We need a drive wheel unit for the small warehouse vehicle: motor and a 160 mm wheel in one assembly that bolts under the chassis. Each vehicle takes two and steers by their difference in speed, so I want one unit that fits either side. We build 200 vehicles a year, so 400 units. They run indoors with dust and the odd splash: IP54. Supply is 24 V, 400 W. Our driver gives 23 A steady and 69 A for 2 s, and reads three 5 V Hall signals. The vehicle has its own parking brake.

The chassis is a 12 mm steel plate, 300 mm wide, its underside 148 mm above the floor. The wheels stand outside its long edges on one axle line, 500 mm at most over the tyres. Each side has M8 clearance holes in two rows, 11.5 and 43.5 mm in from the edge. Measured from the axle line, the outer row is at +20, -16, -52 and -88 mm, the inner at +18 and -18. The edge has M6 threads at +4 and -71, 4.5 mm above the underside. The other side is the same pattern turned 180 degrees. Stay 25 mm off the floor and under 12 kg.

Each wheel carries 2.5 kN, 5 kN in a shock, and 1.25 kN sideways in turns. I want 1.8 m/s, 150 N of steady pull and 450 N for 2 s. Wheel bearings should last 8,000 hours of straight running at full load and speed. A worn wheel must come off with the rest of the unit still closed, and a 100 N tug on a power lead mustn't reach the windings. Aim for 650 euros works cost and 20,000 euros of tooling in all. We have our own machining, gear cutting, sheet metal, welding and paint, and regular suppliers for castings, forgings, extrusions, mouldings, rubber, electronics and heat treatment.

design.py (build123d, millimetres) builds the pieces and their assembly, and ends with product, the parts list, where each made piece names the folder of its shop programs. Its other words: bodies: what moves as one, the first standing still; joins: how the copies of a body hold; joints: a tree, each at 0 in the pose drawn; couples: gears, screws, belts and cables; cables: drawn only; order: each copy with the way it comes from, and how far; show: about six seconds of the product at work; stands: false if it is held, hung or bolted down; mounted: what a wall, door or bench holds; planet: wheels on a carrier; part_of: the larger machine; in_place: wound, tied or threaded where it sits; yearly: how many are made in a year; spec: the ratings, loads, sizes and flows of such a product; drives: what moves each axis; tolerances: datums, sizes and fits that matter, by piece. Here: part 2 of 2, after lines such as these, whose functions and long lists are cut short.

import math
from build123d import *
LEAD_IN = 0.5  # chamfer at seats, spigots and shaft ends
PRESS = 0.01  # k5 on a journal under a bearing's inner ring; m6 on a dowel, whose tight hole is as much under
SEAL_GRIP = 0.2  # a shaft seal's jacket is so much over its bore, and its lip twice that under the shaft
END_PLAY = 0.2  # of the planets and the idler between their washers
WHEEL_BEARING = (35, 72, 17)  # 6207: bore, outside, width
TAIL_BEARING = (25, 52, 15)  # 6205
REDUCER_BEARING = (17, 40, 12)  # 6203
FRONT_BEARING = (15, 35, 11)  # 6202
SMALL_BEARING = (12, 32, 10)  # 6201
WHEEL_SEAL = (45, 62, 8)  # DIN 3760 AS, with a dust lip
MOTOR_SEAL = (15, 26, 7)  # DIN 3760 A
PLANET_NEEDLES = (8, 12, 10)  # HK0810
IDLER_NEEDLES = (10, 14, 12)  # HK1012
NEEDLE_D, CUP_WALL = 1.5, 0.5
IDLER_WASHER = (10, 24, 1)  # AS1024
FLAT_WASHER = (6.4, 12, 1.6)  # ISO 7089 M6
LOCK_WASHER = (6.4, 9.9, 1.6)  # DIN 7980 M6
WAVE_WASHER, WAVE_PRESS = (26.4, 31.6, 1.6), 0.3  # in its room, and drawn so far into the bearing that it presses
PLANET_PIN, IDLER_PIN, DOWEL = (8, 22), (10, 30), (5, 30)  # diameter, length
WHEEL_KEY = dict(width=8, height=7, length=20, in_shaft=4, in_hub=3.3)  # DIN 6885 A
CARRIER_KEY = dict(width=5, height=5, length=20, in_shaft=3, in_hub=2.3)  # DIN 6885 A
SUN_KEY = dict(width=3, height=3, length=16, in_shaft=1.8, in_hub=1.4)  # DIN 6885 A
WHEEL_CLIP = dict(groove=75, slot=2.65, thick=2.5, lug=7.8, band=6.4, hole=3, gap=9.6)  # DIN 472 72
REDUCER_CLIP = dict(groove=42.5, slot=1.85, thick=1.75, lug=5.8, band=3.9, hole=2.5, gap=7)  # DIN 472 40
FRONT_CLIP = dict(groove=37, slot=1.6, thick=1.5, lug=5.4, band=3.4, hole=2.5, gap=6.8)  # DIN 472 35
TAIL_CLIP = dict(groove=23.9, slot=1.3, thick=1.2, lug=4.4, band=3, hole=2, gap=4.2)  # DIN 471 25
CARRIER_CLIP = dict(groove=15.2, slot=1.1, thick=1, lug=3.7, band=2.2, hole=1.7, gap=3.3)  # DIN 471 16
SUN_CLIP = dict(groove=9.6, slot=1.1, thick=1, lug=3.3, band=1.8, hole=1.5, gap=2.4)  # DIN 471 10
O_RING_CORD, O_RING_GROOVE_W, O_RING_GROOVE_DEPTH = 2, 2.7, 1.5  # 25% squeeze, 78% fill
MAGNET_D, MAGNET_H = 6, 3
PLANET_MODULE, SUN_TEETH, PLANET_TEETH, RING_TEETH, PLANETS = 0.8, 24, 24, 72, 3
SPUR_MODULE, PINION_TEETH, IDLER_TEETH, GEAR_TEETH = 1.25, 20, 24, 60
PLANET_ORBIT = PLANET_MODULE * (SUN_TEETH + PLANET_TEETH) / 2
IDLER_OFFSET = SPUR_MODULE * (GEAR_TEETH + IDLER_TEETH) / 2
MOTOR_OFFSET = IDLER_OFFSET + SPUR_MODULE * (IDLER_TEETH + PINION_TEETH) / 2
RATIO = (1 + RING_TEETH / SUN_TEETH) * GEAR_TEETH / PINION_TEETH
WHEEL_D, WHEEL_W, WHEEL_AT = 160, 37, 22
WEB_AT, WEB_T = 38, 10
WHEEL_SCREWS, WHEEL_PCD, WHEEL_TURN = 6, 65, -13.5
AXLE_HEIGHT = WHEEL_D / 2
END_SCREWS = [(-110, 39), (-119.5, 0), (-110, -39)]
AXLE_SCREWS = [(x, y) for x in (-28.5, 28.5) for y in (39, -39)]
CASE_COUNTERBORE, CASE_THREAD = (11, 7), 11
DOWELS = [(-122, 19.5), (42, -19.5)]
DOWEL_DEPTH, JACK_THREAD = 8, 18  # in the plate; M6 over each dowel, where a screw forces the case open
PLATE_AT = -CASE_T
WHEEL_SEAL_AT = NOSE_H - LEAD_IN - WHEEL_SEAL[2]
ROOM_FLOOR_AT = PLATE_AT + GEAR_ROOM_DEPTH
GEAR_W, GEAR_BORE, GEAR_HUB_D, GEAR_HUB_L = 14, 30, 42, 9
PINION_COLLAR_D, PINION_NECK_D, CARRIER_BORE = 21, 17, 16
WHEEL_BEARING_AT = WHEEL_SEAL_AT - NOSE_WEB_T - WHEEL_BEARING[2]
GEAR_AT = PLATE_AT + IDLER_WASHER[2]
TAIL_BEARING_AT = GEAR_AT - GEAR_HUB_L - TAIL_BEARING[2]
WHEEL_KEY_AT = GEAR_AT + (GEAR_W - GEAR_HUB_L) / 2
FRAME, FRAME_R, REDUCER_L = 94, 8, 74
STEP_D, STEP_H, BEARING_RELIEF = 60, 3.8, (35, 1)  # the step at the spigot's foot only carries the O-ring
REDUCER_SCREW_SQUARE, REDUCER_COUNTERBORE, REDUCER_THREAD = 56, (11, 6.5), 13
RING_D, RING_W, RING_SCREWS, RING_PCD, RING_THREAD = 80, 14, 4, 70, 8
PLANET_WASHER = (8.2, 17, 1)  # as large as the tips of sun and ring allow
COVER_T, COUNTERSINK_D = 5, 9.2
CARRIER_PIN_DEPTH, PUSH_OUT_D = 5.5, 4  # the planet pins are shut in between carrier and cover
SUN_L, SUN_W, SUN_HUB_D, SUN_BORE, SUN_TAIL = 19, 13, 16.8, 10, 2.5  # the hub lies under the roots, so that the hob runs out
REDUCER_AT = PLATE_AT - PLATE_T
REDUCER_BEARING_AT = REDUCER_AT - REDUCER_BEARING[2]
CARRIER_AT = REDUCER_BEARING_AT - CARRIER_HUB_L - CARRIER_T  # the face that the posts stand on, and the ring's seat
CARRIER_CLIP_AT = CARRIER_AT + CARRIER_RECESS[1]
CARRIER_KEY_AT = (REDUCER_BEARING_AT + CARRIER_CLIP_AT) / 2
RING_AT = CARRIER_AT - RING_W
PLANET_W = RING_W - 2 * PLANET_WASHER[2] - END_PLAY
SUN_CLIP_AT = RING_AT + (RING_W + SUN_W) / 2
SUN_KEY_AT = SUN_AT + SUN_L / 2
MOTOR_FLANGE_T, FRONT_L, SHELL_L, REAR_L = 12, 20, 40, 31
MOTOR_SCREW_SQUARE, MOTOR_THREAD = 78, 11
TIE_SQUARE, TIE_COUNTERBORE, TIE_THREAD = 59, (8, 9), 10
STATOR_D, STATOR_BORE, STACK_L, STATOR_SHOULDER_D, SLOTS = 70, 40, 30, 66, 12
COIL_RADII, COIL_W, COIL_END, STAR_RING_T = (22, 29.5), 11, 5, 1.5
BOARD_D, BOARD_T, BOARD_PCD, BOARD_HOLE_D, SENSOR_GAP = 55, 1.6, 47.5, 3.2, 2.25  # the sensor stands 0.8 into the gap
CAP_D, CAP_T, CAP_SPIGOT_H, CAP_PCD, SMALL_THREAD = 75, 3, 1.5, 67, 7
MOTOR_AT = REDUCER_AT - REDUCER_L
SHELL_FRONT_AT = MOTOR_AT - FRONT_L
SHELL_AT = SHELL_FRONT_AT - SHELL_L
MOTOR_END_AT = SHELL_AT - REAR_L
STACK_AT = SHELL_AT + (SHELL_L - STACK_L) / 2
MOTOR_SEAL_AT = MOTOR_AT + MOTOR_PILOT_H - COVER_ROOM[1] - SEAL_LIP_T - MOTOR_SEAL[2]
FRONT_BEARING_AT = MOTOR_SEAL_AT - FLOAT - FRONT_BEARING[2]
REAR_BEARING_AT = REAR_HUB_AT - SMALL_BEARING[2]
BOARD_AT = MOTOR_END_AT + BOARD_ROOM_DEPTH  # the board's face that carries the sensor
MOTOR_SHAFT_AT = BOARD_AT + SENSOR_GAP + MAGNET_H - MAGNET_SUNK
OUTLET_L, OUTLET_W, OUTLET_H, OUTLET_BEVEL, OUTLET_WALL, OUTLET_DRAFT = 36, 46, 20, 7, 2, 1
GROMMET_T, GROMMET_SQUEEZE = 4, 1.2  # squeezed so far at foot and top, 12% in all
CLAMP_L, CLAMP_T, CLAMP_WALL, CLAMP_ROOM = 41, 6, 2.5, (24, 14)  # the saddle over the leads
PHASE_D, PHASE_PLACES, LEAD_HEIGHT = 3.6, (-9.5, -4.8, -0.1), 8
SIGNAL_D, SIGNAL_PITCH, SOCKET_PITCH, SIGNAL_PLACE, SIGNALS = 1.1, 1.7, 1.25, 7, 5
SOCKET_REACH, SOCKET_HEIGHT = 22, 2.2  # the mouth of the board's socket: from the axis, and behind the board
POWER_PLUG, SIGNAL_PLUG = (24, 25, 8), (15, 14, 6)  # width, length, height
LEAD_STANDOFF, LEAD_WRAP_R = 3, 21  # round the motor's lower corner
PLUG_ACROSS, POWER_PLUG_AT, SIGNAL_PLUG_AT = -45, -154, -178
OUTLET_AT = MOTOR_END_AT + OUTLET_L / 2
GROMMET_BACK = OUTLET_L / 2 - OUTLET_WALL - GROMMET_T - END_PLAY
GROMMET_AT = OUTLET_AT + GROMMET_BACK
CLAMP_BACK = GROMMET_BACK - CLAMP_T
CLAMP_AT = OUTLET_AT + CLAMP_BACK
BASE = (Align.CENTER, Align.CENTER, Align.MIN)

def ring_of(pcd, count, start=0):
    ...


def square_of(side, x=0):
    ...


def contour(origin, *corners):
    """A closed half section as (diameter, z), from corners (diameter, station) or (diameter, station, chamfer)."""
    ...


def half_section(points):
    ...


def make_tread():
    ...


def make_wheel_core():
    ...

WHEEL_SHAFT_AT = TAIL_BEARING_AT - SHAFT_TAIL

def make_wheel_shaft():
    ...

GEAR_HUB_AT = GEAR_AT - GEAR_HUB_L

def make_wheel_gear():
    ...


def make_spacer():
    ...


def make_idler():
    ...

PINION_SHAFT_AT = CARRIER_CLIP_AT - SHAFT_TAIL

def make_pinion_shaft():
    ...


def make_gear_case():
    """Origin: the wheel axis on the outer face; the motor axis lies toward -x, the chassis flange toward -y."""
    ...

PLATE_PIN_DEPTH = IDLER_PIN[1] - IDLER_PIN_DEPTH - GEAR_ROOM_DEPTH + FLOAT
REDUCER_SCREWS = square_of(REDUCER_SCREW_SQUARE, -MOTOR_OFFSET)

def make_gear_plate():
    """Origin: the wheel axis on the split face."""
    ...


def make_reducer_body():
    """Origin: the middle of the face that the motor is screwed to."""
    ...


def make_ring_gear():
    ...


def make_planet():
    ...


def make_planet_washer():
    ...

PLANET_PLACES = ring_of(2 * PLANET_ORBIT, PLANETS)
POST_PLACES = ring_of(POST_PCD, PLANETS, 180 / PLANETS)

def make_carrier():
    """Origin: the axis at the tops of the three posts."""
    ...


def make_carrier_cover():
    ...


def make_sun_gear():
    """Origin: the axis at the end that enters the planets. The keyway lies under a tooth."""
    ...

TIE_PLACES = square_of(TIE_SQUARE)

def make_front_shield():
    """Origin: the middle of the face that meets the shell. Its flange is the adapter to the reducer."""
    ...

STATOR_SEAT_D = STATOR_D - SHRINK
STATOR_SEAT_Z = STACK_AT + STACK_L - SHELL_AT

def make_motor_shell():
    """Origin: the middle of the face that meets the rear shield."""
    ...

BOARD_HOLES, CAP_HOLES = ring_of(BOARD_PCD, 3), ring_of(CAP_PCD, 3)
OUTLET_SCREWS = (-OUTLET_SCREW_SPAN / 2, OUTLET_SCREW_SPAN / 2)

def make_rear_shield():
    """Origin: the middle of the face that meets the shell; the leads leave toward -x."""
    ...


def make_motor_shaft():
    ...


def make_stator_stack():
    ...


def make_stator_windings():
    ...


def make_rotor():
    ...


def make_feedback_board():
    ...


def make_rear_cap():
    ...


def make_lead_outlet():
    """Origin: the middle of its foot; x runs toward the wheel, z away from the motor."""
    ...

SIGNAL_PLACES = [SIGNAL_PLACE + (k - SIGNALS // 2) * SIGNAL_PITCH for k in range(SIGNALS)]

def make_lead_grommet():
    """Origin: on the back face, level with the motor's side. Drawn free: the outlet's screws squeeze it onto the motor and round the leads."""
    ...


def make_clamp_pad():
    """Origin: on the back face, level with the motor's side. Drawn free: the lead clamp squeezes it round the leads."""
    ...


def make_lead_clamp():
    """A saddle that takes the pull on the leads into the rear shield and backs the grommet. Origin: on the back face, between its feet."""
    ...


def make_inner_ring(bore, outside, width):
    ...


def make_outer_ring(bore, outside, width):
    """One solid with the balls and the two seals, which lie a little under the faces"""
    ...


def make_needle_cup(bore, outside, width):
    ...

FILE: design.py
def make_needles(bore, outside, width, count):
    middle, room = (bore + NEEDLE_D) / 2, width - 2 * CUP_WALL
    with BuildPart() as needles:
        Cylinder(middle + 0.25 * NEEDLE_D, room - 0.2)  # the cage
        Cylinder(middle - 0.2 * NEEDLE_D, room, mode=Mode.SUBTRACT)
        with PolarLocations(middle, count):
            Cylinder(NEEDLE_D / 2 - 0.01, room - 0.4 * NEEDLE_D - 0.6)
    return Pos(0, 0, width / 2) * needles.part


def make_shaft_seal(shaft, outside, width, dust_lip=False):
    """The air side lies on z = 0."""
    shaft, outside = shaft - 2 * SEAL_GRIP, outside + SEAL_GRIP
    room = (outside - shaft) / 2
    case = [(0.93, 0), (1, 0.1), (1, 0.9), (0.93, 1), (0.76, 1), (0.72, 0.95), (0.72, 0.28)]
    lip = [(0.3, 0.28), (0.25, 0.42), (0.3, 0.56), (0.4, 0.6), (0.4, 0.72), (0.3, 0.76), (0.36, 0.88), (0.23, 0.95), (0, 0.72), (0.2, 0.28)]
    lip += [(0.2, 0.2), (0, 0.1), (0, 0.04)] * dust_lip + [(0.22, 0)]
    with BuildPart() as seal:
        revolve(half_section([(shaft + 2 * a * room, b * width) for a, b in case] + [(shaft + 2 * a * width, b * width) for a, b in lip]), Axis.Z)
    return seal.part


def make_shaft_circlip(clip):
    inner, lug_w = clip["groove"] / 2, 2 * clip["hole"]
    across = (clip["gap"] + lug_w) / 2
    with BuildPart() as ring:
        with BuildSketch():
            with Locations((0, 0.2 * clip["band"])):
                Circle(inner + 0.8 * clip["band"])
            with Locations((-across, -0.6 * inner), (across, -0.6 * inner)):
                Rectangle(lug_w, inner + clip["lug"], align=(Align.CENTER, Align.MAX))
            Circle(inner + clip["lug"], mode=Mode.INTERSECT)
            Circle(inner, mode=Mode.SUBTRACT)
            Rectangle(clip["gap"], 2 * inner, align=(Align.CENTER, Align.MAX), mode=Mode.SUBTRACT)
            down = math.sqrt((inner + clip["lug"] - clip["hole"]) ** 2 - across**2)
            with Locations((-across, -down), (across, -down)):
                Circle(clip["hole"] / 2, mode=Mode.SUBTRACT)
        extrude(amount=clip["thick"])
    return ring.part


def make_bore_circlip(clip):
    outer, across = clip["groove"] / 2, clip["gap"] / 2 + clip["hole"]
    down = math.sqrt((outer - clip["lug"] + clip["hole"]) ** 2 - across**2)
    with BuildPart() as ring:
        with BuildSketch():
            Circle(outer)
            with Locations((0, -0.2 * clip["band"])):
                Circle(outer - 0.8 * clip["band"], mode=Mode.SUBTRACT)
            with Locations((-across, clip["hole"] - down), (across, clip["hole"] - down)):
                Rectangle(2 * clip["hole"], outer, align=(Align.CENTER, Align.MAX))
            Circle(outer, mode=Mode.INTERSECT)
            Rectangle(clip["gap"], 2 * outer, align=(Align.CENTER, Align.MAX), mode=Mode.SUBTRACT)
            with Locations((-across, -down), (across, -down)):
                Circle(clip["hole"] / 2, mode=Mode.SUBTRACT)
        extrude(amount=clip["thick"])
    return ring.part


def make_key(key):
    with BuildPart() as bar:
        with BuildSketch():
            SlotOverall(key["length"], key["width"])
        extrude(amount=key["height"])
        chamfer(bar.edges().filter_by(Plane.XY), 0.3)
    return bar.part


def make_pin(d, length):
    with BuildPart() as pin:
        revolve(half_section(contour(0, (0, 0), (d, 0, LEAD_IN), (d, length, LEAD_IN), (0, length))), Axis.Z)
    return pin.part


def make_washer(bore, outside, thick):
    with BuildPart() as washer:
        Cylinder(outside / 2, thick, align=BASE)
        Hole(bore / 2 + 0.03)
    return washer.part


def make_lock_washer():
    bore, outside, thick = LOCK_WASHER
    with BuildPart() as washer:
        Cylinder(outside / 2, thick, align=BASE)
        Hole(bore / 2)
        with Locations(Location((outside / 2, 0, thick / 2), (30, 0, 0))):
            Box(outside / 2, 0.3, 4 * thick, mode=Mode.SUBTRACT)
    return washer.part


def make_wave_washer(thick=0.4):
    bore, outside, high = WAVE_WASHER
    wave, turns = (high + WAVE_PRESS - thick) / 2, [math.radians(a) for a in range(0, 360, 10)]
    rims = [Edge.make_spline([(d / 2 * math.cos(a), d / 2 * math.sin(a), wave + wave * math.cos(3 * a)) for a in turns], periodic=True) for d in (bore, outside)]
    with BuildPart() as washer:
        extrude(Face.make_surface_from_curves(*rims), amount=thick, dir=(0, 0, 1))
    return washer.part


def make_o_ring(bore):
    with BuildPart() as ring:
        Torus((bore + O_RING_CORD) / 2, O_RING_CORD / 2)
    return ring.part


def make_magnet():
    with BuildPart() as magnet:
        Cylinder(MAGNET_D / 2, MAGNET_H, align=BASE)
        chamfer(magnet.edges().filter_by(GeomType.CIRCLE), 0.2)
    return magnet.part


def socket_screw(corners, top, key, depth):
    with BuildPart() as screw:
        revolve(half_section(contour(0, *corners)), Axis.Z)
        with BuildSketch(Plane.XY.offset(top)):
            RegularPolygon(key / 2, 6, major_radius=False)
        extrude(amount=-depth, mode=Mode.SUBTRACT)
    return screw.part


def make_cap_screw(d, length):
    head, key = {3: (5.5, 2.5), 4: (7, 3), 5: (8.5, 4), 6: (10, 5)}[d]  # ISO 4762
    return socket_screw([(0, -length), (d, -length, 0.1 * d), (d, 0), (head, 0), (head, d, 0.08 * d), (0, d)], d, key, 0.55 * d)


def make_cover_screw(d=4, length=12, head=8.96):  # ISO 10642
    return socket_screw([(0, -length), (d, -length, 0.4), (d, (d - head) / 2), (head, 0), (0, 0)], 0, 2.5, 1.8)


def make_plug(width, length, height, poles):
    """A cable plug that lies on z = 0: the wires enter at y = 0, and a key rib runs along its top."""
    with BuildPart() as plug:
        Box(width, length, height, align=(Align.CENTER, Align.MIN, Align.MIN))
        fillet(plug.edges().filter_by(Axis.Y), 0.1 * height)
        with Locations((width / 4, length, height)):
            Box(height / 4, length / 2, height / 6, align=(Align.CENTER, Align.MAX, Align.MIN))
        with BuildSketch(Plane.XZ.offset(-length)):
            with Locations((0, height / 2)):
                with GridLocations(width / (poles + 0.5), 0, poles, 1):
                    Rectangle(0.6 * width / poles, 0.55 * height)
        extrude(amount=length / 2, mode=Mode.SUBTRACT)
    return plug.part


# Places in the product


def spot(station, across=0, up=0):
    """across and up are measured from the wheel axis."""
    return [across, -station, AXLE_HEIGHT + up]


def at(station, across=0, up=0, turn=0):
    """Turns a piece's z toward the wheel."""
    return Location(spot(station, across, up), (90, 0, 0)) * Rot(0, 0, turn)


def on_motor_axis(station, turn=0):
    return at(station, -MOTOR_OFFSET, turn=turn)


def meshing_turn(turn, teeth, toward, other_teeth):
    """How a gear stands that meshes with one at turn, and lies in direction toward from it."""
    return toward + 180 + 180 / other_teeth - (turn - toward) * teeth / other_teeth


IDLER_TURN = meshing_turn(WHEEL_TURN, GEAR_TEETH, 180, IDLER_TEETH) % (360 / IDLER_TEETH)
CARRIER_TURN = meshing_turn(IDLER_TURN, IDLER_TEETH, 180, PINION_TEETH) % (360 / PINION_TEETH)
PLANET_ANGLES = [CARRIER_TURN + k * 360 / PLANETS for k in range(PLANETS)]
PLANET_TURNS = [a - a * RING_TEETH / PLANET_TEETH for a in PLANET_ANGLES]
SUN_TURN = meshing_turn(PLANET_TURNS[0], PLANET_TEETH, PLANET_ANGLES[0] + 180, SUN_TEETH) % (360 / SUN_TEETH)
FLIP = Rot(180, 0, 0)
RADIAL = Rot(0, 90, 0)
MOTOR_SIDE = -MOTOR_OFFSET - FRAME / 2
OUTLET = Plane(spot(OUTLET_AT, MOTOR_SIDE), x_dir=(0, -1, 0), z_dir=(-1, 0, 0)).location


def on_planet_pins(station):
    return [on_motor_axis(station, CARRIER_TURN) * Pos(*place) for place in PLANET_PLACES]


def on_wheel_screws(station):
    return [at(station, turn=WHEEL_TURN) * Pos(*place) for place in ring_of(WHEEL_PCD, WHEEL_SCREWS)]


if __name__ == "__main__":
    planet, planet_washer, idler_washer = make_planet(), make_planet_washer(), make_washer(*IDLER_WASHER)
    planet_cup, planet_needles, planet_pin = make_needle_cup(*PLANET_NEEDLES), make_needles(*PLANET_NEEDLES, 15), make_pin(*PLANET_PIN)
    small_inner, small_outer, dowel = make_inner_ring(*SMALL_BEARING), make_outer_ring(*SMALL_BEARING), make_pin(DOWEL[0] + PRESS, DOWEL[1])
    case_screw, wheel_screw, reducer_screw = make_cap_screw(6, 35), make_cap_screw(6, 25), make_cap_screw(6, 16)
    motor_screw, ring_screw, tie_screw = make_cap_screw(5, 20), make_cap_screw(4, 20), make_cap_screw(4, 70)
    board_screw, small_screw, cover_screw = make_cap_screw(3, 6), make_cap_screw(3, 8), make_cover_screw()
    flat_washer, lock_washer = make_washer(*FLAT_WASHER), make_lock_washer()
    planet_needles_at, idler_needles_at = RING_AT + (RING_W - PLANET_NEEDLES[2]) / 2, GEAR_AT + (GEAR_W - IDLER_NEEDLES[2]) / 2
    assembly = Compound(children=[
        at(0) * make_gear_case(),  # Gear case-1
        at(PLATE_AT) * make_gear_plate(),  # Gear plate-1
        *[at(-CASE_COUNTERBORE[1], *place) * case_screw for place in END_SCREWS + AXLE_SCREWS],  # Case screw
        *[at(PLATE_AT - DOWEL_DEPTH, *place) * dowel for place in DOWELS],  # Dowel
        at(WHEEL_SEAL_AT + WHEEL_SEAL[2]) * FLIP * make_shaft_seal(*WHEEL_SEAL, dust_lip=True),  # Wheel seal-1
        at(WHEEL_BEARING_AT) * make_outer_ring(*WHEEL_BEARING),  # Wheel bearing outer ring-1
        at(WHEEL_BEARING_AT) * make_inner_ring(*WHEEL_BEARING),  # Wheel bearing inner ring-1
        at(WHEEL_BEARING_AT - WHEEL_CLIP["thick"]) * make_bore_circlip(WHEEL_CLIP),  # Wheel bearing circlip-1
        at(TAIL_BEARING_AT) * make_outer_ring(*TAIL_BEARING),  # Tail bearing outer ring-1
        at(TAIL_BEARING_AT) * make_inner_ring(*TAIL_BEARING),  # Tail bearing inner ring-1
        at(TAIL_BEARING_AT - TAIL_CLIP["thick"]) * make_shaft_circlip(TAIL_CLIP),  # Tail circlip-1
        at(WHEEL_SHAFT_AT, turn=WHEEL_TURN) * make_wheel_shaft(),  # Wheel shaft-1
        at(GEAR_AT + GEAR_W) * make_spacer(),  # Spacer-1
        at(WHEEL_KEY_AT, turn=WHEEL_TURN) * Pos(GEAR_BORE / 2 - WHEEL_KEY["in_shaft"], 0) * RADIAL * make_key(WHEEL_KEY),  # Wheel gear key-1
        at(GEAR_HUB_AT, turn=WHEEL_TURN) * make_wheel_gear(),  # Wheel gear-1
        at(WHEEL_AT, turn=WHEEL_TURN) * make_wheel_core(),  # Wheel core-1
        at(WHEEL_AT) * make_tread(),  # Tread-1
        *[place * flat_washer for place in on_wheel_screws(WEB_AT + WEB_T)],  # Flat washer
        *[place * lock_washer for place in on_wheel_screws(WEB_AT + WEB_T + FLAT_WASHER[2])],  # Lock washer
        *[place * wheel_screw for place in on_wheel_screws(WEB_AT + WEB_T + FLAT_WASHER[2] + LOCK_WASHER[2])],  # Wheel screw
        at(PLATE_AT - PLATE_PIN_DEPTH, -IDLER_OFFSET) * make_pin(*IDLER_PIN),  # Idler pin-1
        *[at(x, -IDLER_OFFSET) * idler_washer for x in (PLATE_AT, GEAR_AT + GEAR_W)],  # Idler washer
        at(GEAR_AT + END_PLAY / 2, -IDLER_OFFSET, turn=IDLER_TURN) * make_idler(),  # Idler-1
        at(idler_needles_at, -IDLER_OFFSET) * make_needle_cup(*IDLER_NEEDLES),  # Idler bearing cup-1
        at(idler_needles_at, -IDLER_OFFSET) * make_needles(*IDLER_NEEDLES, 18),  # Idler bearing needles-1
        on_motor_axis(PINION_SHAFT_AT, CARRIER_TURN) * make_pinion_shaft(),  # Pinion shaft-1
        *[on_motor_axis(x) * small_outer for x in (ROOM_FLOOR_AT, REAR_BEARING_AT)],  # Small bearing outer ring
        *[on_motor_axis(x) * small_inner for x in (ROOM_FLOOR_AT, REAR_BEARING_AT)],  # Small bearing inner ring
        on_motor_axis(MOTOR_AT) * make_reducer_body(),  # Reducer body-1
        on_motor_axis(REDUCER_AT + O_RING_GROOVE_DEPTH / 2) * make_o_ring(STEP_D),  # Reducer O-ring-1
        *[at(PLATE_AT - REDUCER_COUNTERBORE[1], *place) * reducer_screw for place in REDUCER_SCREWS],  # Reducer screw
        on_motor_axis(REDUCER_BEARING_AT) * make_outer_ring(*REDUCER_BEARING),  # Reducer bearing outer ring-1
        on_motor_axis(REDUCER_BEARING_AT) * make_inner_ring(*REDUCER_BEARING),  # Reducer bearing inner ring-1
        on_motor_axis(REDUCER_BEARING_AT - REDUCER_CLIP["thick"]) * make_bore_circlip(REDUCER_CLIP),  # Reducer bearing circlip-1
        on_motor_axis(CARRIER_KEY_AT, CARRIER_TURN) * Pos(CARRIER_BORE / 2 - CARRIER_KEY["in_shaft"], 0) * RADIAL * make_key(CARRIER_KEY),  # Carrier key-1
        on_motor_axis(RING_AT, CARRIER_TURN) * make_carrier(),  # Carrier-1
        on_motor_axis(CARRIER_CLIP_AT - CARRIER_CLIP["thick"]) * make_shaft_circlip(CARRIER_CLIP),  # Carrier circlip-1
        on_motor_axis(RING_AT - COVER_T, CARRIER_TURN) * make_carrier_cover(),  # Carrier cover-1
        *[on_motor_axis(RING_AT - COVER_T + (COUNTERSINK_D - 8.96) / 2, CARRIER_TURN) * Pos(*place) * FLIP * cover_screw for place in POST_PLACES],  # Cover screw
        *[place * planet_pin for place in on_planet_pins(CARRIER_AT + CARRIER_PIN_DEPTH - PLANET_PIN[1])],  # Planet pin
        *[place * planet_washer for x in (CARRIER_AT - PLANET_WASHER[2], RING_AT) for place in on_planet_pins(x)],  # Planet washer
        *[place * Rot(0, 0, turn - CARRIER_TURN) * planet for place, turn in zip(on_planet_pins(RING_AT + (RING_W - PLANET_W) / 2), PLANET_TURNS)],  # Planet
        *[place * planet_cup for place in on_planet_pins(planet_needles_at)],  # Planet bearing cup
        *[place * planet_needles for place in on_planet_pins(planet_needles_at)],  # Planet bearing needles
        on_motor_axis(RING_AT) * make_ring_gear(),  # Ring gear-1
        *[on_motor_axis(RING_AT) * Pos(*place) * FLIP * ring_screw for place in ring_of(RING_PCD, RING_SCREWS)],  # Ring screw
        on_motor_axis(SUN_KEY_AT, SUN_TURN) * Pos(SUN_BORE / 2 - SUN_KEY["in_shaft"], 0) * RADIAL * make_key(SUN_KEY),  # Sun key-1
        on_motor_axis(SUN_CLIP_AT, SUN_TURN) * FLIP * make_sun_gear(),  # Sun gear-1
        on_motor_axis(SUN_CLIP_AT) * make_shaft_circlip(SUN_CLIP),  # Sun circlip-1
        on_motor_axis(SHELL_FRONT_AT) * make_front_shield(),  # Front shield-1
        on_motor_axis(MOTOR_AT + O_RING_GROOVE_DEPTH / 2) * make_o_ring(RING_D),  # Motor O-ring-1
        *[on_motor_axis(MOTOR_AT - MOTOR_FLANGE_T) * Pos(*place) * FLIP * motor_screw for place in square_of(MOTOR_SCREW_SQUARE)],  # Motor screw
        on_motor_axis(MOTOR_SEAL_AT) * make_shaft_seal(*MOTOR_SEAL),  # Motor seal-1
        on_motor_axis(FRONT_BEARING_AT) * make_outer_ring(*FRONT_BEARING),  # Front bearing outer ring-1
        on_motor_axis(FRONT_BEARING_AT) * make_inner_ring(*FRONT_BEARING),  # Front bearing inner ring-1
        on_motor_axis(FRONT_BEARING_AT - FRONT_CLIP["thick"]) * make_bore_circlip(FRONT_CLIP),  # Front bearing circlip-1
        on_motor_axis(SHELL_AT) * make_motor_shell(),  # Motor shell-1
        on_motor_axis(STACK_AT) * make_stator_stack(),  # Stator stack-1
        on_motor_axis(STACK_AT) * make_stator_windings(),  # Stator windings-1
        on_motor_axis(STACK_AT) * make_rotor(),  # Rotor-1
        on_motor_axis(MOTOR_SHAFT_AT, SUN_TURN) * make_motor_shaft(),  # Motor shaft-1
        on_motor_axis(BOARD_AT + SENSOR_GAP) * make_magnet(),  # Sensor magnet-1
        on_motor_axis(REAR_BEARING_AT - WAVE_WASHER[2]) * make_wave_washer(),  # Wave washer-1
        on_motor_axis(SHELL_AT) * make_rear_shield(),  # Rear shield-1
        *[on_motor_axis(MOTOR_END_AT + TIE_COUNTERBORE[1]) * Pos(*place) * FLIP * tie_screw for place in TIE_PLACES],  # Tie screw
        on_motor_axis(BOARD_AT - BOARD_T) * make_feedback_board(),  # Feedback board-1
        *[on_motor_axis(BOARD_AT - BOARD_T) * Pos(*place) * FLIP * board_screw for place in BOARD_HOLES],  # Board screw
        on_motor_axis(MOTOR_END_AT - CAP_T) * make_rear_cap(),  # Rear cap-1
        *[on_motor_axis(MOTOR_END_AT - CAP_T) * Pos(*place) * FLIP * small_screw for place in CAP_HOLES],  # Small screw
        OUTLET * Pos(CLAMP_BACK, 0) * Plane.YZ.location * make_clamp_pad(),  # Clamp pad-1
        OUTLET * Pos(CLAMP_BACK, 0) * Plane.YZ.location * make_lead_clamp(),  # Lead clamp-1
        *[OUTLET * Pos(CLAMP_BACK + CLAMP_T / 2, y, CLAMP_WALL) * small_screw for y in OUTLET_SCREWS],  # Small screw
        OUTLET * make_lead_outlet(),  # Lead outlet-1
        OUTLET * Pos(GROMMET_BACK, 0) * Plane.YZ.location * make_lead_grommet(),  # Lead grommet-1
        *[OUTLET * Pos(0, y, OUTLET_WALL) * small_screw for y in OUTLET_SCREWS],  # Small screw
        Location(spot(POWER_PLUG_AT, PLUG_ACROSS, -AXLE_HEIGHT), (0, 0, -90)) * make_plug(*POWER_PLUG, 3),  # Power plug-1
        Location(spot(SIGNAL_PLUG_AT, PLUG_ACROSS, -AXLE_HEIGHT), (0, 0, -90)) * make_plug(*SIGNAL_PLUG, SIGNALS),  # Signal plug-1
    ])


def copies(name, count, first=1):
    return [f"{name}-{k}" for k in range(first, first + count)]


def made(folder, material, finish, **more):
    return {"folder": folder, "material": material, "finish": finish, **more}


def bought(name, material, finish, grams, **more):
    return {"bought": name, "material": material, "finish": finish, "grams": grams, **more}


def black_screw(name):
    return {"bought": name, "finish": "blackened steel"}


def put(names, way, travel):
    return {"put": [names] if isinstance(names, str) else names, "from": way, "travel": travel}


def bearing(name, k=1):
    return [f"{name} bearing outer ring-{k}", f"{name} bearing inner ring-{k}"]


def radial(turn, length=1):
    return [length * math.cos(math.radians(turn)), 0, length * math.sin(math.radians(turn))]


def hinge(name, on, station, across, up=0):
    return {"name": name, "type": "hinge", "on": on, "moves": name, "at": spot(station, across, up), "axis": OUT}


def lead(d, finish, inside, across, up, curl, plug_at, plug_height):
    """From the motor's inside through clamp and grommet, round in a curl, and close under the motor to its plug."""
    station, floor, wrap = -curl[-1][0][1], plug_height / 2 - AXLE_HEIGHT, FRAME / 2 + LEAD_STANDOFF
    points = [
        *inside,
        (spot(CLAMP_AT, across, up), OUT),
        (spot(GROMMET_AT + GROMMET_T, across, up), OUT),
        *curl,
        (spot(station, -MOTOR_OFFSET - wrap, LEAD_WRAP_R - wrap), DOWN),
        (spot(station, -MOTOR_OFFSET - wrap + LEAD_WRAP_R, -wrap), ACROSS),
        (spot(plug_at, PLUG_ACROSS - 2 * d, floor), ACROSS),
        (spot(plug_at, PLUG_ACROSS, floor), ACROSS),
    ]
    return {"d": d, "finish": finish, "through": [["frame", point, way] for point, way in points]}


def phase_lead(k, finish):
    up, across, bend = PHASE_PLACES[k], MOTOR_SIDE - LEAD_HEIGHT, 3.2 * PHASE_D
    start, coil, reach = STACK_AT - COIL_END - STAR_RING_T, -MOTOR_OFFSET - COIL_RADII[1] + 2, bend + up - PHASE_PLACES[0]
    back = CLAMP_AT - bend
    inside = [(spot(start, coil, up), IN), (spot(CLAMP_AT, coil, up), IN), (spot(back, coil - bend, up), SIDE), (spot(back, across + bend, up), SIDE)]
    curl = [(spot(GROMMET_AT + GROMMET_T + reach, across + LEAD_STANDOFF, up - reach), [0.25, 0, -1])]
    return lead(PHASE_D, finish, inside, across, up, curl, POWER_PLUG_AT + 7 * (k - 1), POWER_PLUG[2])


def signal_lead(k, finish):
    pin, station, reach = SIGNAL_PLACE + (k - SIGNALS // 2) * SOCKET_PITCH, BOARD_AT - BOARD_T - SOCKET_HEIGHT, 6 + k * SIGNAL_PITCH
    across, up = MOTOR_SIDE - LEAD_HEIGHT, SIGNAL_PLACES[k]
    inside = [(spot(station, -MOTOR_OFFSET - SOCKET_REACH, pin), SIDE), (spot(station, MOTOR_SIDE, pin), SIDE), (spot(station + LEAD_HEIGHT, across, up), OUT)]
    curl = [(spot(GROMMET_AT + GROMMET_T + reach, across - 0.7 * reach, up - reach), [-0.5, 0, -1])]
    return lead(SIGNAL_D, finish, inside, across, up, curl, SIGNAL_PLUG_AT + 2.5 * (k - 2), SIGNAL_PLUG[2])


OUT, IN, SIDE, ACROSS, DOWN = [0, -1, 0], [0, 1, 0], [-1, 0, 0], [1, 0, 0], [0, 0, -1]  # OUT: toward the wheel; SIDE: toward the outlet
ALUMINIUM, GEAR_STEEL, SHAFT_STEEL = "aluminium 6061-T6", "case-hardening steel 16MnCr5", "alloy steel 42CrMo4"
MOTOR = "frameless brushless servo motor 70 x 30, 12 slots, 10 poles, 24 V 400 W 23 A, 1.3 N m at 3000 rpm, peak 3.9 N m"
BEARING_6207 = "deep-groove ball bearing 6207-2RS C3, 35 x 72 x 17, C 25.5 kN"
HK0810, HK1012 = "drawn cup needle bearing HK0810, 8 x 12 x 10", "drawn cup needle bearing HK1012, 10 x 14 x 12"
PLANET_BODIES = [f"planet {k}" for k in range(1, PLANETS + 1)]
PLANET_SPIN = -RING_TEETH / PLANET_TEETH
MOTOR_TORQUE, MOTOR_PEAK, MOTOR_RPM, EFFICIENCY, WHEEL_LOAD = 1.3, 3.9, 3000, 0.9, 2500

product = {
    "name": "AGV drive wheel unit, 400 W",
    "yearly": 400,
    "part_of": "automated guided vehicle",
    "stands": False,
    "mounted": ["Gear case-1"],
    "pieces": {
        "Gear case": made("gear_case", ALUMINIUM, "aluminium"),
        "Gear plate": made("gear_plate", ALUMINIUM, "aluminium"),
        "Wheel shaft": made("wheel_shaft", SHAFT_STEEL, "blackened steel"),
        "Spacer": made("spacer", "steel C45", "steel"),
        "Wheel gear": made("wheel_gear", GEAR_STEEL, "steel"),
        "Wheel core": made("wheel_core", "cast iron", "#484645 paint", inside="#2f2d2b paint"),
        "Tread": made("tread", "rubber PU", "#dba012 plastic"),  # cast polyurethane, 92 Shore A, cured round the core like a rubber
        "Idler": made("idler", GEAR_STEEL, "steel"),
        "Pinion shaft": made("pinion_shaft", GEAR_STEEL, "steel"),
        "Reducer body": made("reducer_body", ALUMINIUM, "#1f2f52 paint"),
        "Ring gear": made("ring_gear", SHAFT_STEEL, "steel"),
        "Carrier": made("carrier", SHAFT_STEEL, "steel"),
        "Carrier cover": made("carrier_cover", "steel C45", "steel"),
        "Planet": made("planet", GEAR_STEEL, "steel"),
        "Planet washer": made("planet_washer", "spring steel", "steel"),
        "Sun gear": made("sun_gear", GEAR_STEEL, "steel"),
        "Front shield": made("front_shield", ALUMINIUM, "aluminium"),
        "Motor shell": made("motor_shell", "aluminium 6063-T6", "#26282b paint"),
        "Rear shield": made("rear_shield", ALUMINIUM, "aluminium"),
        "Motor shaft": made("motor_shaft", SHAFT_STEEL, "steel"),
        "Feedback board": made("feedback_board", "FR4", "green"),
        "Rear cap": made("rear_cap", "acetal (POM)", "black plastic"),
        "Lead outlet": made("lead_outlet", "PA6-GF30 V0", "black plastic"),
        "Lead grommet": made("lead_grommet", "rubber NBR", "black rubber"),
        "Lead clamp": made("lead_clamp", ALUMINIUM, "aluminium"),
        "Clamp pad": made("clamp_pad", "rubber NBR", "black rubber"),
        "Stator stack": bought(MOTOR, "laminated silicon steel", "steel", 410),
        "Stator windings": bought(MOTOR, "copper, varnished", "copper", 190),
        "Rotor": bought(MOTOR, "steel with neodymium magnets", "nickel", 205),
        "Sensor magnet": bought("neodymium disc magnet 6 x 3, magnetised across", "neodymium", "nickel", 0.6),
        "Wheel bearing outer ring": bought(BEARING_6207, "bearing steel 100Cr6", "steel", 200),
        "Wheel bearing inner ring": bought(BEARING_6207, "bearing steel 100Cr6", "steel", 90),
        **{f"{name} bearing {ring} ring": {"bought": f"BEARING {size}"} for name, size in (("Tail", 6205), ("Reducer", 6203), ("Front", 6202), ("Small", 6201)) for ring in ("outer", "inner")},
        "Planet bearing cup": bought(HK0810, "case-hardened sheet steel", "bright steel", 1.65),
        "Planet bearing needles": bought(HK0810, "bearing steel 100Cr6 needles in a steel cage", "bright steel", 1.35),
        "Idler bearing cup": bought(HK1012, "case-hardened sheet steel", "bright steel", 2.64),
        "Idler bearing needles": bought(HK1012, "bearing steel 100Cr6 needles in a steel cage", "bright steel", 2.16),
        "Wheel seal": bought("rotary shaft seal 45 x 62 x 8, type AS, nbr", "rubber", "black rubber", 25.1),
        "Motor seal": bought("rotary shaft seal 15 x 26 x 7, type A, nbr", "rubber", "black rubber", 5.5),
        "Reducer O-ring": {"bought": "ORING 60x2"},
        "Motor O-ring": {"bought": "ORING 80x2"},
        "Wheel bearing circlip": bought("bore circlip DIN 472 72 x 2.5, groove 75 x 2.65", "spring steel", "blackened spring steel", 20),
        "Reducer bearing circlip": bought("bore circlip DIN 472 40 x 1.75, groove 42.5 x 1.85", "spring steel", "blackened spring steel", 5),
        "Front bearing circlip": bought("bore circlip DIN 472 35 x 1.5, groove 37 x 1.6", "spring steel", "blackened spring steel", 3.3),
        "Tail circlip": bought("shaft circlip DIN 471 25 x 1.2, groove 23.9 x 1.3", "spring steel", "blackened spring steel", 1.8),

        "Carrier circlip": bought("shaft circlip DIN 471 16 x 1, groove 15.2 x 1.1", "spring steel", "blackened spring steel", 0.8),
        "Sun circlip": bought("shaft circlip DIN 471 10 x 1, groove 9.6 x 1.1", "spring steel", "blackened spring steel", 0.4),
        "Wheel gear key": bought("parallel key DIN6885 A 8 x 7 x 20, steel C45", "steel C45", "bright steel", 8),
        "Carrier key": bought("parallel key DIN6885 A 5 x 5 x 20, steel C45", "steel C45", "bright steel", 3.7),
        "Sun key": bought("parallel key DIN6885 A 3 x 3 x 16, steel C45", "steel C45", "bright steel", 1.1),
        "Dowel": bought("hardened dowel pin 5 m6 x 30, steel, ISO 8734", "hardened steel, 60 HRC", "ground steel", 4.6),
        "Idler pin": bought("hardened and ground pin 10 h6 x 30, steel", "hardened steel, 60 HRC", "ground steel", 18.5),
        "Planet pin": bought("hardened and ground pin 8 h6 x 22, steel", "hardened steel, 60 HRC", "ground steel", 8.7),
        "Idler washer": bought("hardened thrust washer AS1024, 10 x 24 x 1", "hardened steel, 60 HRC", "ground steel", 2.9),
        "Wave washer": bought("wave spring washer for bearing 6201, 31.6 x 26.4 x 0.4, 3 high when free, 50 N at 1.6", "spring steel", "bright steel", 0.7, flexible=True),
        "Flat washer": {"bought": "ISO7089 M6"},
        "Lock washer": bought("spring lock washer M6, DIN 7980, square section, 6.1 x 9.9 x 1.6", "spring steel", "blackened steel", 0.5),
        "Case screw": black_screw("ISO4762 M6x35"),
        "Wheel screw": black_screw("ISO4762 M6x25"),
        "Reducer screw": black_screw("ISO4762 M6x16"),
        "Motor screw": black_screw("ISO4762 M5x20"),
        "Ring screw": black_screw("ISO4762 M4x20"),
        "Tie screw": black_screw("ISO4762 M4x70"),
        "Cover screw": black_screw("ISO10642 M4x12"),
        "Board screw": black_screw("ISO4762 M3x6"),
        "Small screw": black_screw("ISO4762 M3x8"),
        "Power plug": bought("keyed power plug, 3 poles, 45 A, 90 A for 10 s", "PA6 with tinned copper contacts", "black plastic", 14),
        "Signal plug": bought("keyed signal plug, 5 poles, 2.5 mm pitch, 3 A", "PA6 with tinned brass contacts", "white plastic", 1.5),
    },
    "tolerances": {"Motor shell": {"features": [{"at": [STATOR_SEAT_D / 2, 0, STATOR_SEAT_Z - STACK_L / 2], "size": "H7"}]}},
    "bodies": {
        "frame": ["Gear case-1"],
        "wheel": [
            "Wheel shaft-1", "Spacer-1", "Wheel gear key-1", "Wheel gear-1", "Wheel bearing inner ring-1", "Tail bearing inner ring-1", "Tail circlip-1", "Wheel core-1", "Tread-1",
            *copies("Flat washer", WHEEL_SCREWS), *copies("Lock washer", WHEEL_SCREWS), *copies("Wheel screw", WHEEL_SCREWS),
        ],
        "idler": ["Idler-1", "Idler bearing cup-1"],
        "carrier": [
            "Pinion shaft-1", "Small bearing inner ring-1", "Reducer bearing inner ring-1", "Carrier key-1", "Carrier-1", "Carrier circlip-1", "Carrier cover-1",
            *copies("Cover screw", PLANETS), *copies("Planet pin", PLANETS), *copies("Planet washer", 2 * PLANETS), *copies("Planet bearing needles", PLANETS),
        ],
        **{name: [f"Planet-{k}", f"Planet bearing cup-{k}"] for k, name in enumerate(PLANET_BODIES, 1)},
        "rotor": ["Motor shaft-1", "Rotor-1", "Sensor magnet-1", "Front bearing inner ring-1", "Small bearing inner ring-2", "Sun key-1", "Sun gear-1", "Sun circlip-1"],
    },
    # All screws but the wheel's, which have lock washers, go in with medium threadlocker. The case's split face, the rear cap and the outlet's foot
    # get liquid sealant, and the gears grease; none of these is drawn
    "joins": [
        ["Tread-1", "Wheel core-1", "overmould"],  # on the bare rim, grit-blasted and brushed with bonding agent
        ["Wheel seal-1", "Gear case-1", "press"],
        ["Wheel bearing outer ring-1", "Gear case-1", "press"],
        ["Wheel bearing inner ring-1", "Wheel shaft-1", "press"],
        ["Tail bearing inner ring-1", "Wheel shaft-1", "press"],
        ["Wheel bearing circlip-1", "Gear case-1", "snap"],
        ["Tail circlip-1", "Wheel shaft-1", "snap"],
        ["Idler pin-1", "Gear plate-1", "press"],
        ["Idler bearing cup-1", "Idler-1", "press"],
        *[[dowel, "Gear plate-1", "press"] for dowel in copies("Dowel", len(DOWELS))],
        ["Reducer bearing inner ring-1", "Pinion shaft-1", "press"],
        ["Small bearing inner ring-1", "Pinion shaft-1", "press"],
        ["Reducer bearing circlip-1", "Reducer body-1", "snap"],
        ["Carrier-1", "Pinion shaft-1", "press"],
        ["Carrier circlip-1", "Pinion shaft-1", "snap"],
        *[[pin, "Carrier-1", "press"] for pin in copies("Planet pin", PLANETS)],
        *[[cup, planet, "press"] for cup, planet in zip(copies("Planet bearing cup", PLANETS), copies("Planet", PLANETS))],
        ["Motor seal-1", "Front shield-1", "press"],
        ["Front bearing inner ring-1", "Motor shaft-1", "press"],
        ["Front bearing circlip-1", "Front shield-1", "snap"],
        ["Sun gear-1", "Motor shaft-1", "press"],
        ["Sun circlip-1", "Motor shaft-1", "snap"],
        ["Small bearing inner ring-2", "Motor shaft-1", "press"],
        ["Stator stack-1", "Motor shell-1", "press"],  # shrunk in, with the shell at 180 C
        ["Rotor-1", "Motor shaft-1", "glue"],
        ["Sensor magnet-1", "Motor shaft-1", "glue"],
    ],
    "joints": [
        hinge("wheel", "frame", 0, 0),
        hinge("idler", "frame", GEAR_AT, -IDLER_OFFSET),
        hinge("carrier", "frame", REDUCER_AT, -MOTOR_OFFSET),
        *[hinge(name, "carrier", RING_AT, across - MOTOR_OFFSET, up) for name, (across, up) in zip(PLANET_BODIES, ring_of(2 * PLANET_ORBIT, PLANETS, CARRIER_TURN))],
        hinge("rotor", "frame", STACK_AT, -MOTOR_OFFSET),
    ],
    "couples": [
        {"follows": "idler", "drive": "wheel", "ratio": -GEAR_TEETH / IDLER_TEETH, "between": ["Idler-1", "Wheel gear-1"]},
        {"follows": "carrier", "drive": "idler", "ratio": -IDLER_TEETH / PINION_TEETH, "between": ["Pinion shaft-1", "Idler-1"]},
        *[{"follows": name, "drive": "carrier", "ratio": PLANET_SPIN, "between": [f"Planet-{k}", "Ring gear-1"], "planet": True} for k, name in enumerate(PLANET_BODIES, 1)],
        {"follows": "rotor", "drive": "carrier", "ratio": 1 + RING_TEETH / SUN_TEETH, "between": ["Sun gear-1", "Planet-1"], "planet": True},
    ],
    "drives": [{
        "joint": "wheel", "by": ["Stator stack-1", "Rotor-1"], "brake": False,
        "rated": round(MOTOR_TORQUE * RATIO * EFFICIENCY), "peak": round(MOTOR_PEAK * RATIO * EFFICIENCY), "speed": MOTOR_RPM / RATIO * 6,
    }],
    # Rail 24 V, 23 A (69 A peak): from the vehicle's battery through its 40 A fuse, stop contactor and servo driver to the power plug;
    #   three leads of 4 square mm (U yellow, V blue, W green) run from there to the stator's windings. The driver's overload limit guards
    #   the windings: 23 A steady, 69 A for 2 s.
    # Rail 5 V, 20 mA: from the driver's Hall input to the signal plug; five leads (5 V red, ground black, Hall A blue, Hall B white,
    #   Hall C yellow) run from there to the feedback board's socket. The unit has no brake, fan or stop button of its own.
    # The signal leads end in a latching crimp housing, which is left out of the socket
    "cables": [
        *[phase_lead(k, finish) for k, finish in enumerate(("#c8b020 plastic", "#1f4fb0 plastic", "#1f9a60 plastic"))],
        *[signal_lead(k, finish) for k, finish in enumerate(("#b02828 plastic", "black plastic", "#2a3ab0 plastic", "white plastic", "#b8b820 plastic"))],
    ],
    "order": [
        {"put": ["Gear case-1"]},
        put(bearing("Wheel"), IN, 45),
        put("Wheel bearing circlip-1", IN, 30),
        put("Wheel seal-1", OUT, 15),
        put("Wheel shaft-1", OUT, 85),
        put("Spacer-1", IN, 55),
        {"put": ["Wheel gear key-1"], "path": [radial(WHEEL_TURN, 8), [0, 45, 0]]},
        put("Wheel gear-1", IN, 45),
        put(bearing("Tail"), IN, 25),
        put("Tail circlip-1", IN, 10),
        {"group": "reducer", "steps": [
            {"put": ["Reducer body-1"]},
            put(bearing("Reducer"), IN, 80),
            put("Reducer bearing circlip-1", IN, 70),
            put("Pinion shaft-1", OUT, 55),
            {"put": ["Carrier key-1"], "path": [radial(CARRIER_TURN, 4), [0, 70, 0]]},
            {"group": "carrier", "steps": [{"put": ["Carrier-1"]}, put(copies("Planet pin", PLANETS), IN, 30)]},
            put("@carrier", IN, 70),  # with the pinion shaft's far end on the anvil
            put("Carrier circlip-1", IN, 55),
            put("Ring gear-1", IN, 50),
            put(copies("Ring screw", RING_SCREWS), IN, 55),
            put(copies("Planet washer", PLANETS), IN, 50),
            *[step for k, name in enumerate(PLANET_BODIES, 1) for step in (
                {"group": name, "steps": [{"put": [f"Planet-{k}"]}, put([f"Planet bearing cup-{k}", f"Planet bearing needles-{k}"], IN, 15)]},
                put("@" + name, IN, 50),
            )],
            put(copies("Planet washer", PLANETS, PLANETS + 1), IN, 40),
            put("Carrier cover-1", IN, 40),
            put(copies("Cover screw", PLANETS), IN, 45),
            put("Reducer O-ring-1", OUT, 45),
            {"group": "plate", "steps": [{"put": ["Gear plate-1"]}, put(copies("Dowel", len(DOWELS)), OUT, 15), put("Idler pin-1", OUT, 10)]},
            put("@plate", OUT, 60),
            put(copies("Reducer screw", 4), OUT, 30),
            put("Idler washer-1", OUT, 30),
            {"group": "idler", "steps": [{"put": ["Idler-1"]}, put(["Idler bearing cup-1", "Idler bearing needles-1"], IN, 20)]},
            put("@idler", OUT, 30),
            put("Idler washer-2", OUT, 15),
            put(bearing("Small"), OUT, 15),  # its outer ring keeps the idler and the washer on their pin
        ]},
        put("@reducer", IN, 60),  # tail bearing and dowels enter first; the wheel shaft is turned until the teeth mesh
        put(copies("Case screw", len(END_SCREWS + AXLE_SCREWS)), OUT, 50),
        {"group": "motor", "steps": [
            {"put": ["Front shield-1"]},
            put("Motor seal-1", IN, 30),
            {"group": "shaft", "steps": [{"put": ["Motor shaft-1"]}, put(bearing("Front"), OUT, 50)]},
            put("@shaft", IN, 65),
            put("Front bearing circlip-1", IN, 75),
            {"put": ["Sun key-1"], "path": [radial(SUN_TURN, 4), [0, -25, 0]]},
            put("Sun gear-1", OUT, 25),  # with the shaft's rear end on the anvil
            put("Sun circlip-1", OUT, 10),
            put("Rotor-1", IN, 60),
            put(bearing("Small", 2), IN, 20),
            put("Sensor magnet-1", IN, 10),
            {"group": "stator", "steps": [{"put": ["Motor shell-1"]}, put(["Stator stack-1", "Stator windings-1"], IN, 50)]},
            put("@stator", IN, 70),  # along guide studs in the tie screws' threads, with a film sleeve round the magnets
            {"group": "rear shield", "steps": [{"put": ["Rear shield-1"]}, put("Wave washer-1", OUT, 25)]},
            put("@rear shield", IN, 30),
            put(copies("Tie screw", 4), IN, 85),
            put("Feedback board-1", IN, 15),
            put(copies("Board screw", 3), IN, 20),
            # Timing: 10 A from U to V and W pulls the rotor to its electrical zero, which is written into the sensor through the board's test pads
            put("Rear cap-1", IN, 10),
            put(copies("Small screw", 3), IN, 15),
            put("Clamp pad-1", SIDE, 20),
            put("Lead clamp-1", SIDE, 20),
            put(copies("Small screw", 2, 4), SIDE, 25),
            put("Lead grommet-1", SIDE, 20),
            put("Lead outlet-1", SIDE, 25),
            put(copies("Small screw", 2, 6), SIDE, 30),
            put("Motor O-ring-1", OUT, 50),
        ]},
        put("@motor", IN, 55),
        put(copies("Motor screw", 4), IN, 105),
        {"group": "wheel", "steps": [{"put": ["Wheel core-1"]}, {"put": ["Tread-1"], "in_place": "poured"}]},
        put("@wheel", OUT, 45),
        put(copies("Flat washer", WHEEL_SCREWS), OUT, 15),
        put(copies("Lock washer", WHEEL_SCREWS), OUT, 15),
        put(copies("Wheel screw", WHEEL_SCREWS), OUT, 40),
        put(["Power plug-1", "Signal plug-1"], ACROSS, 30),
    ],
    "show": [
        {"move": {"wheel": 720}, "seconds": 3.5},
        {"move": {"wheel": 360}, "seconds": 2.5},
    ],
    "spec": {
        "grams": 10000,
        "volts": 24, "watts": 400,
        "ip": 54,
        "size": [None, None, WHEEL_D],
        "loads": [
            {"on": "Tread-1", "newtons": WHEEL_LOAD, "way": [0, 0, -1], "at": spot(WHEEL_AT + WHEEL_W / 2, 0, WHEEL_D / 2)},  # in service the flange is on top
            {"on": "Tread-1", "newtons": WHEEL_LOAD / 2, "way": OUT, "at": spot(WHEEL_AT + WHEEL_W / 2, 0, WHEEL_D / 2)},  # side scrub in a turn
            {"joint": "wheel", "newton_metres": MOTOR_PEAK * RATIO},
        ],
    },
}
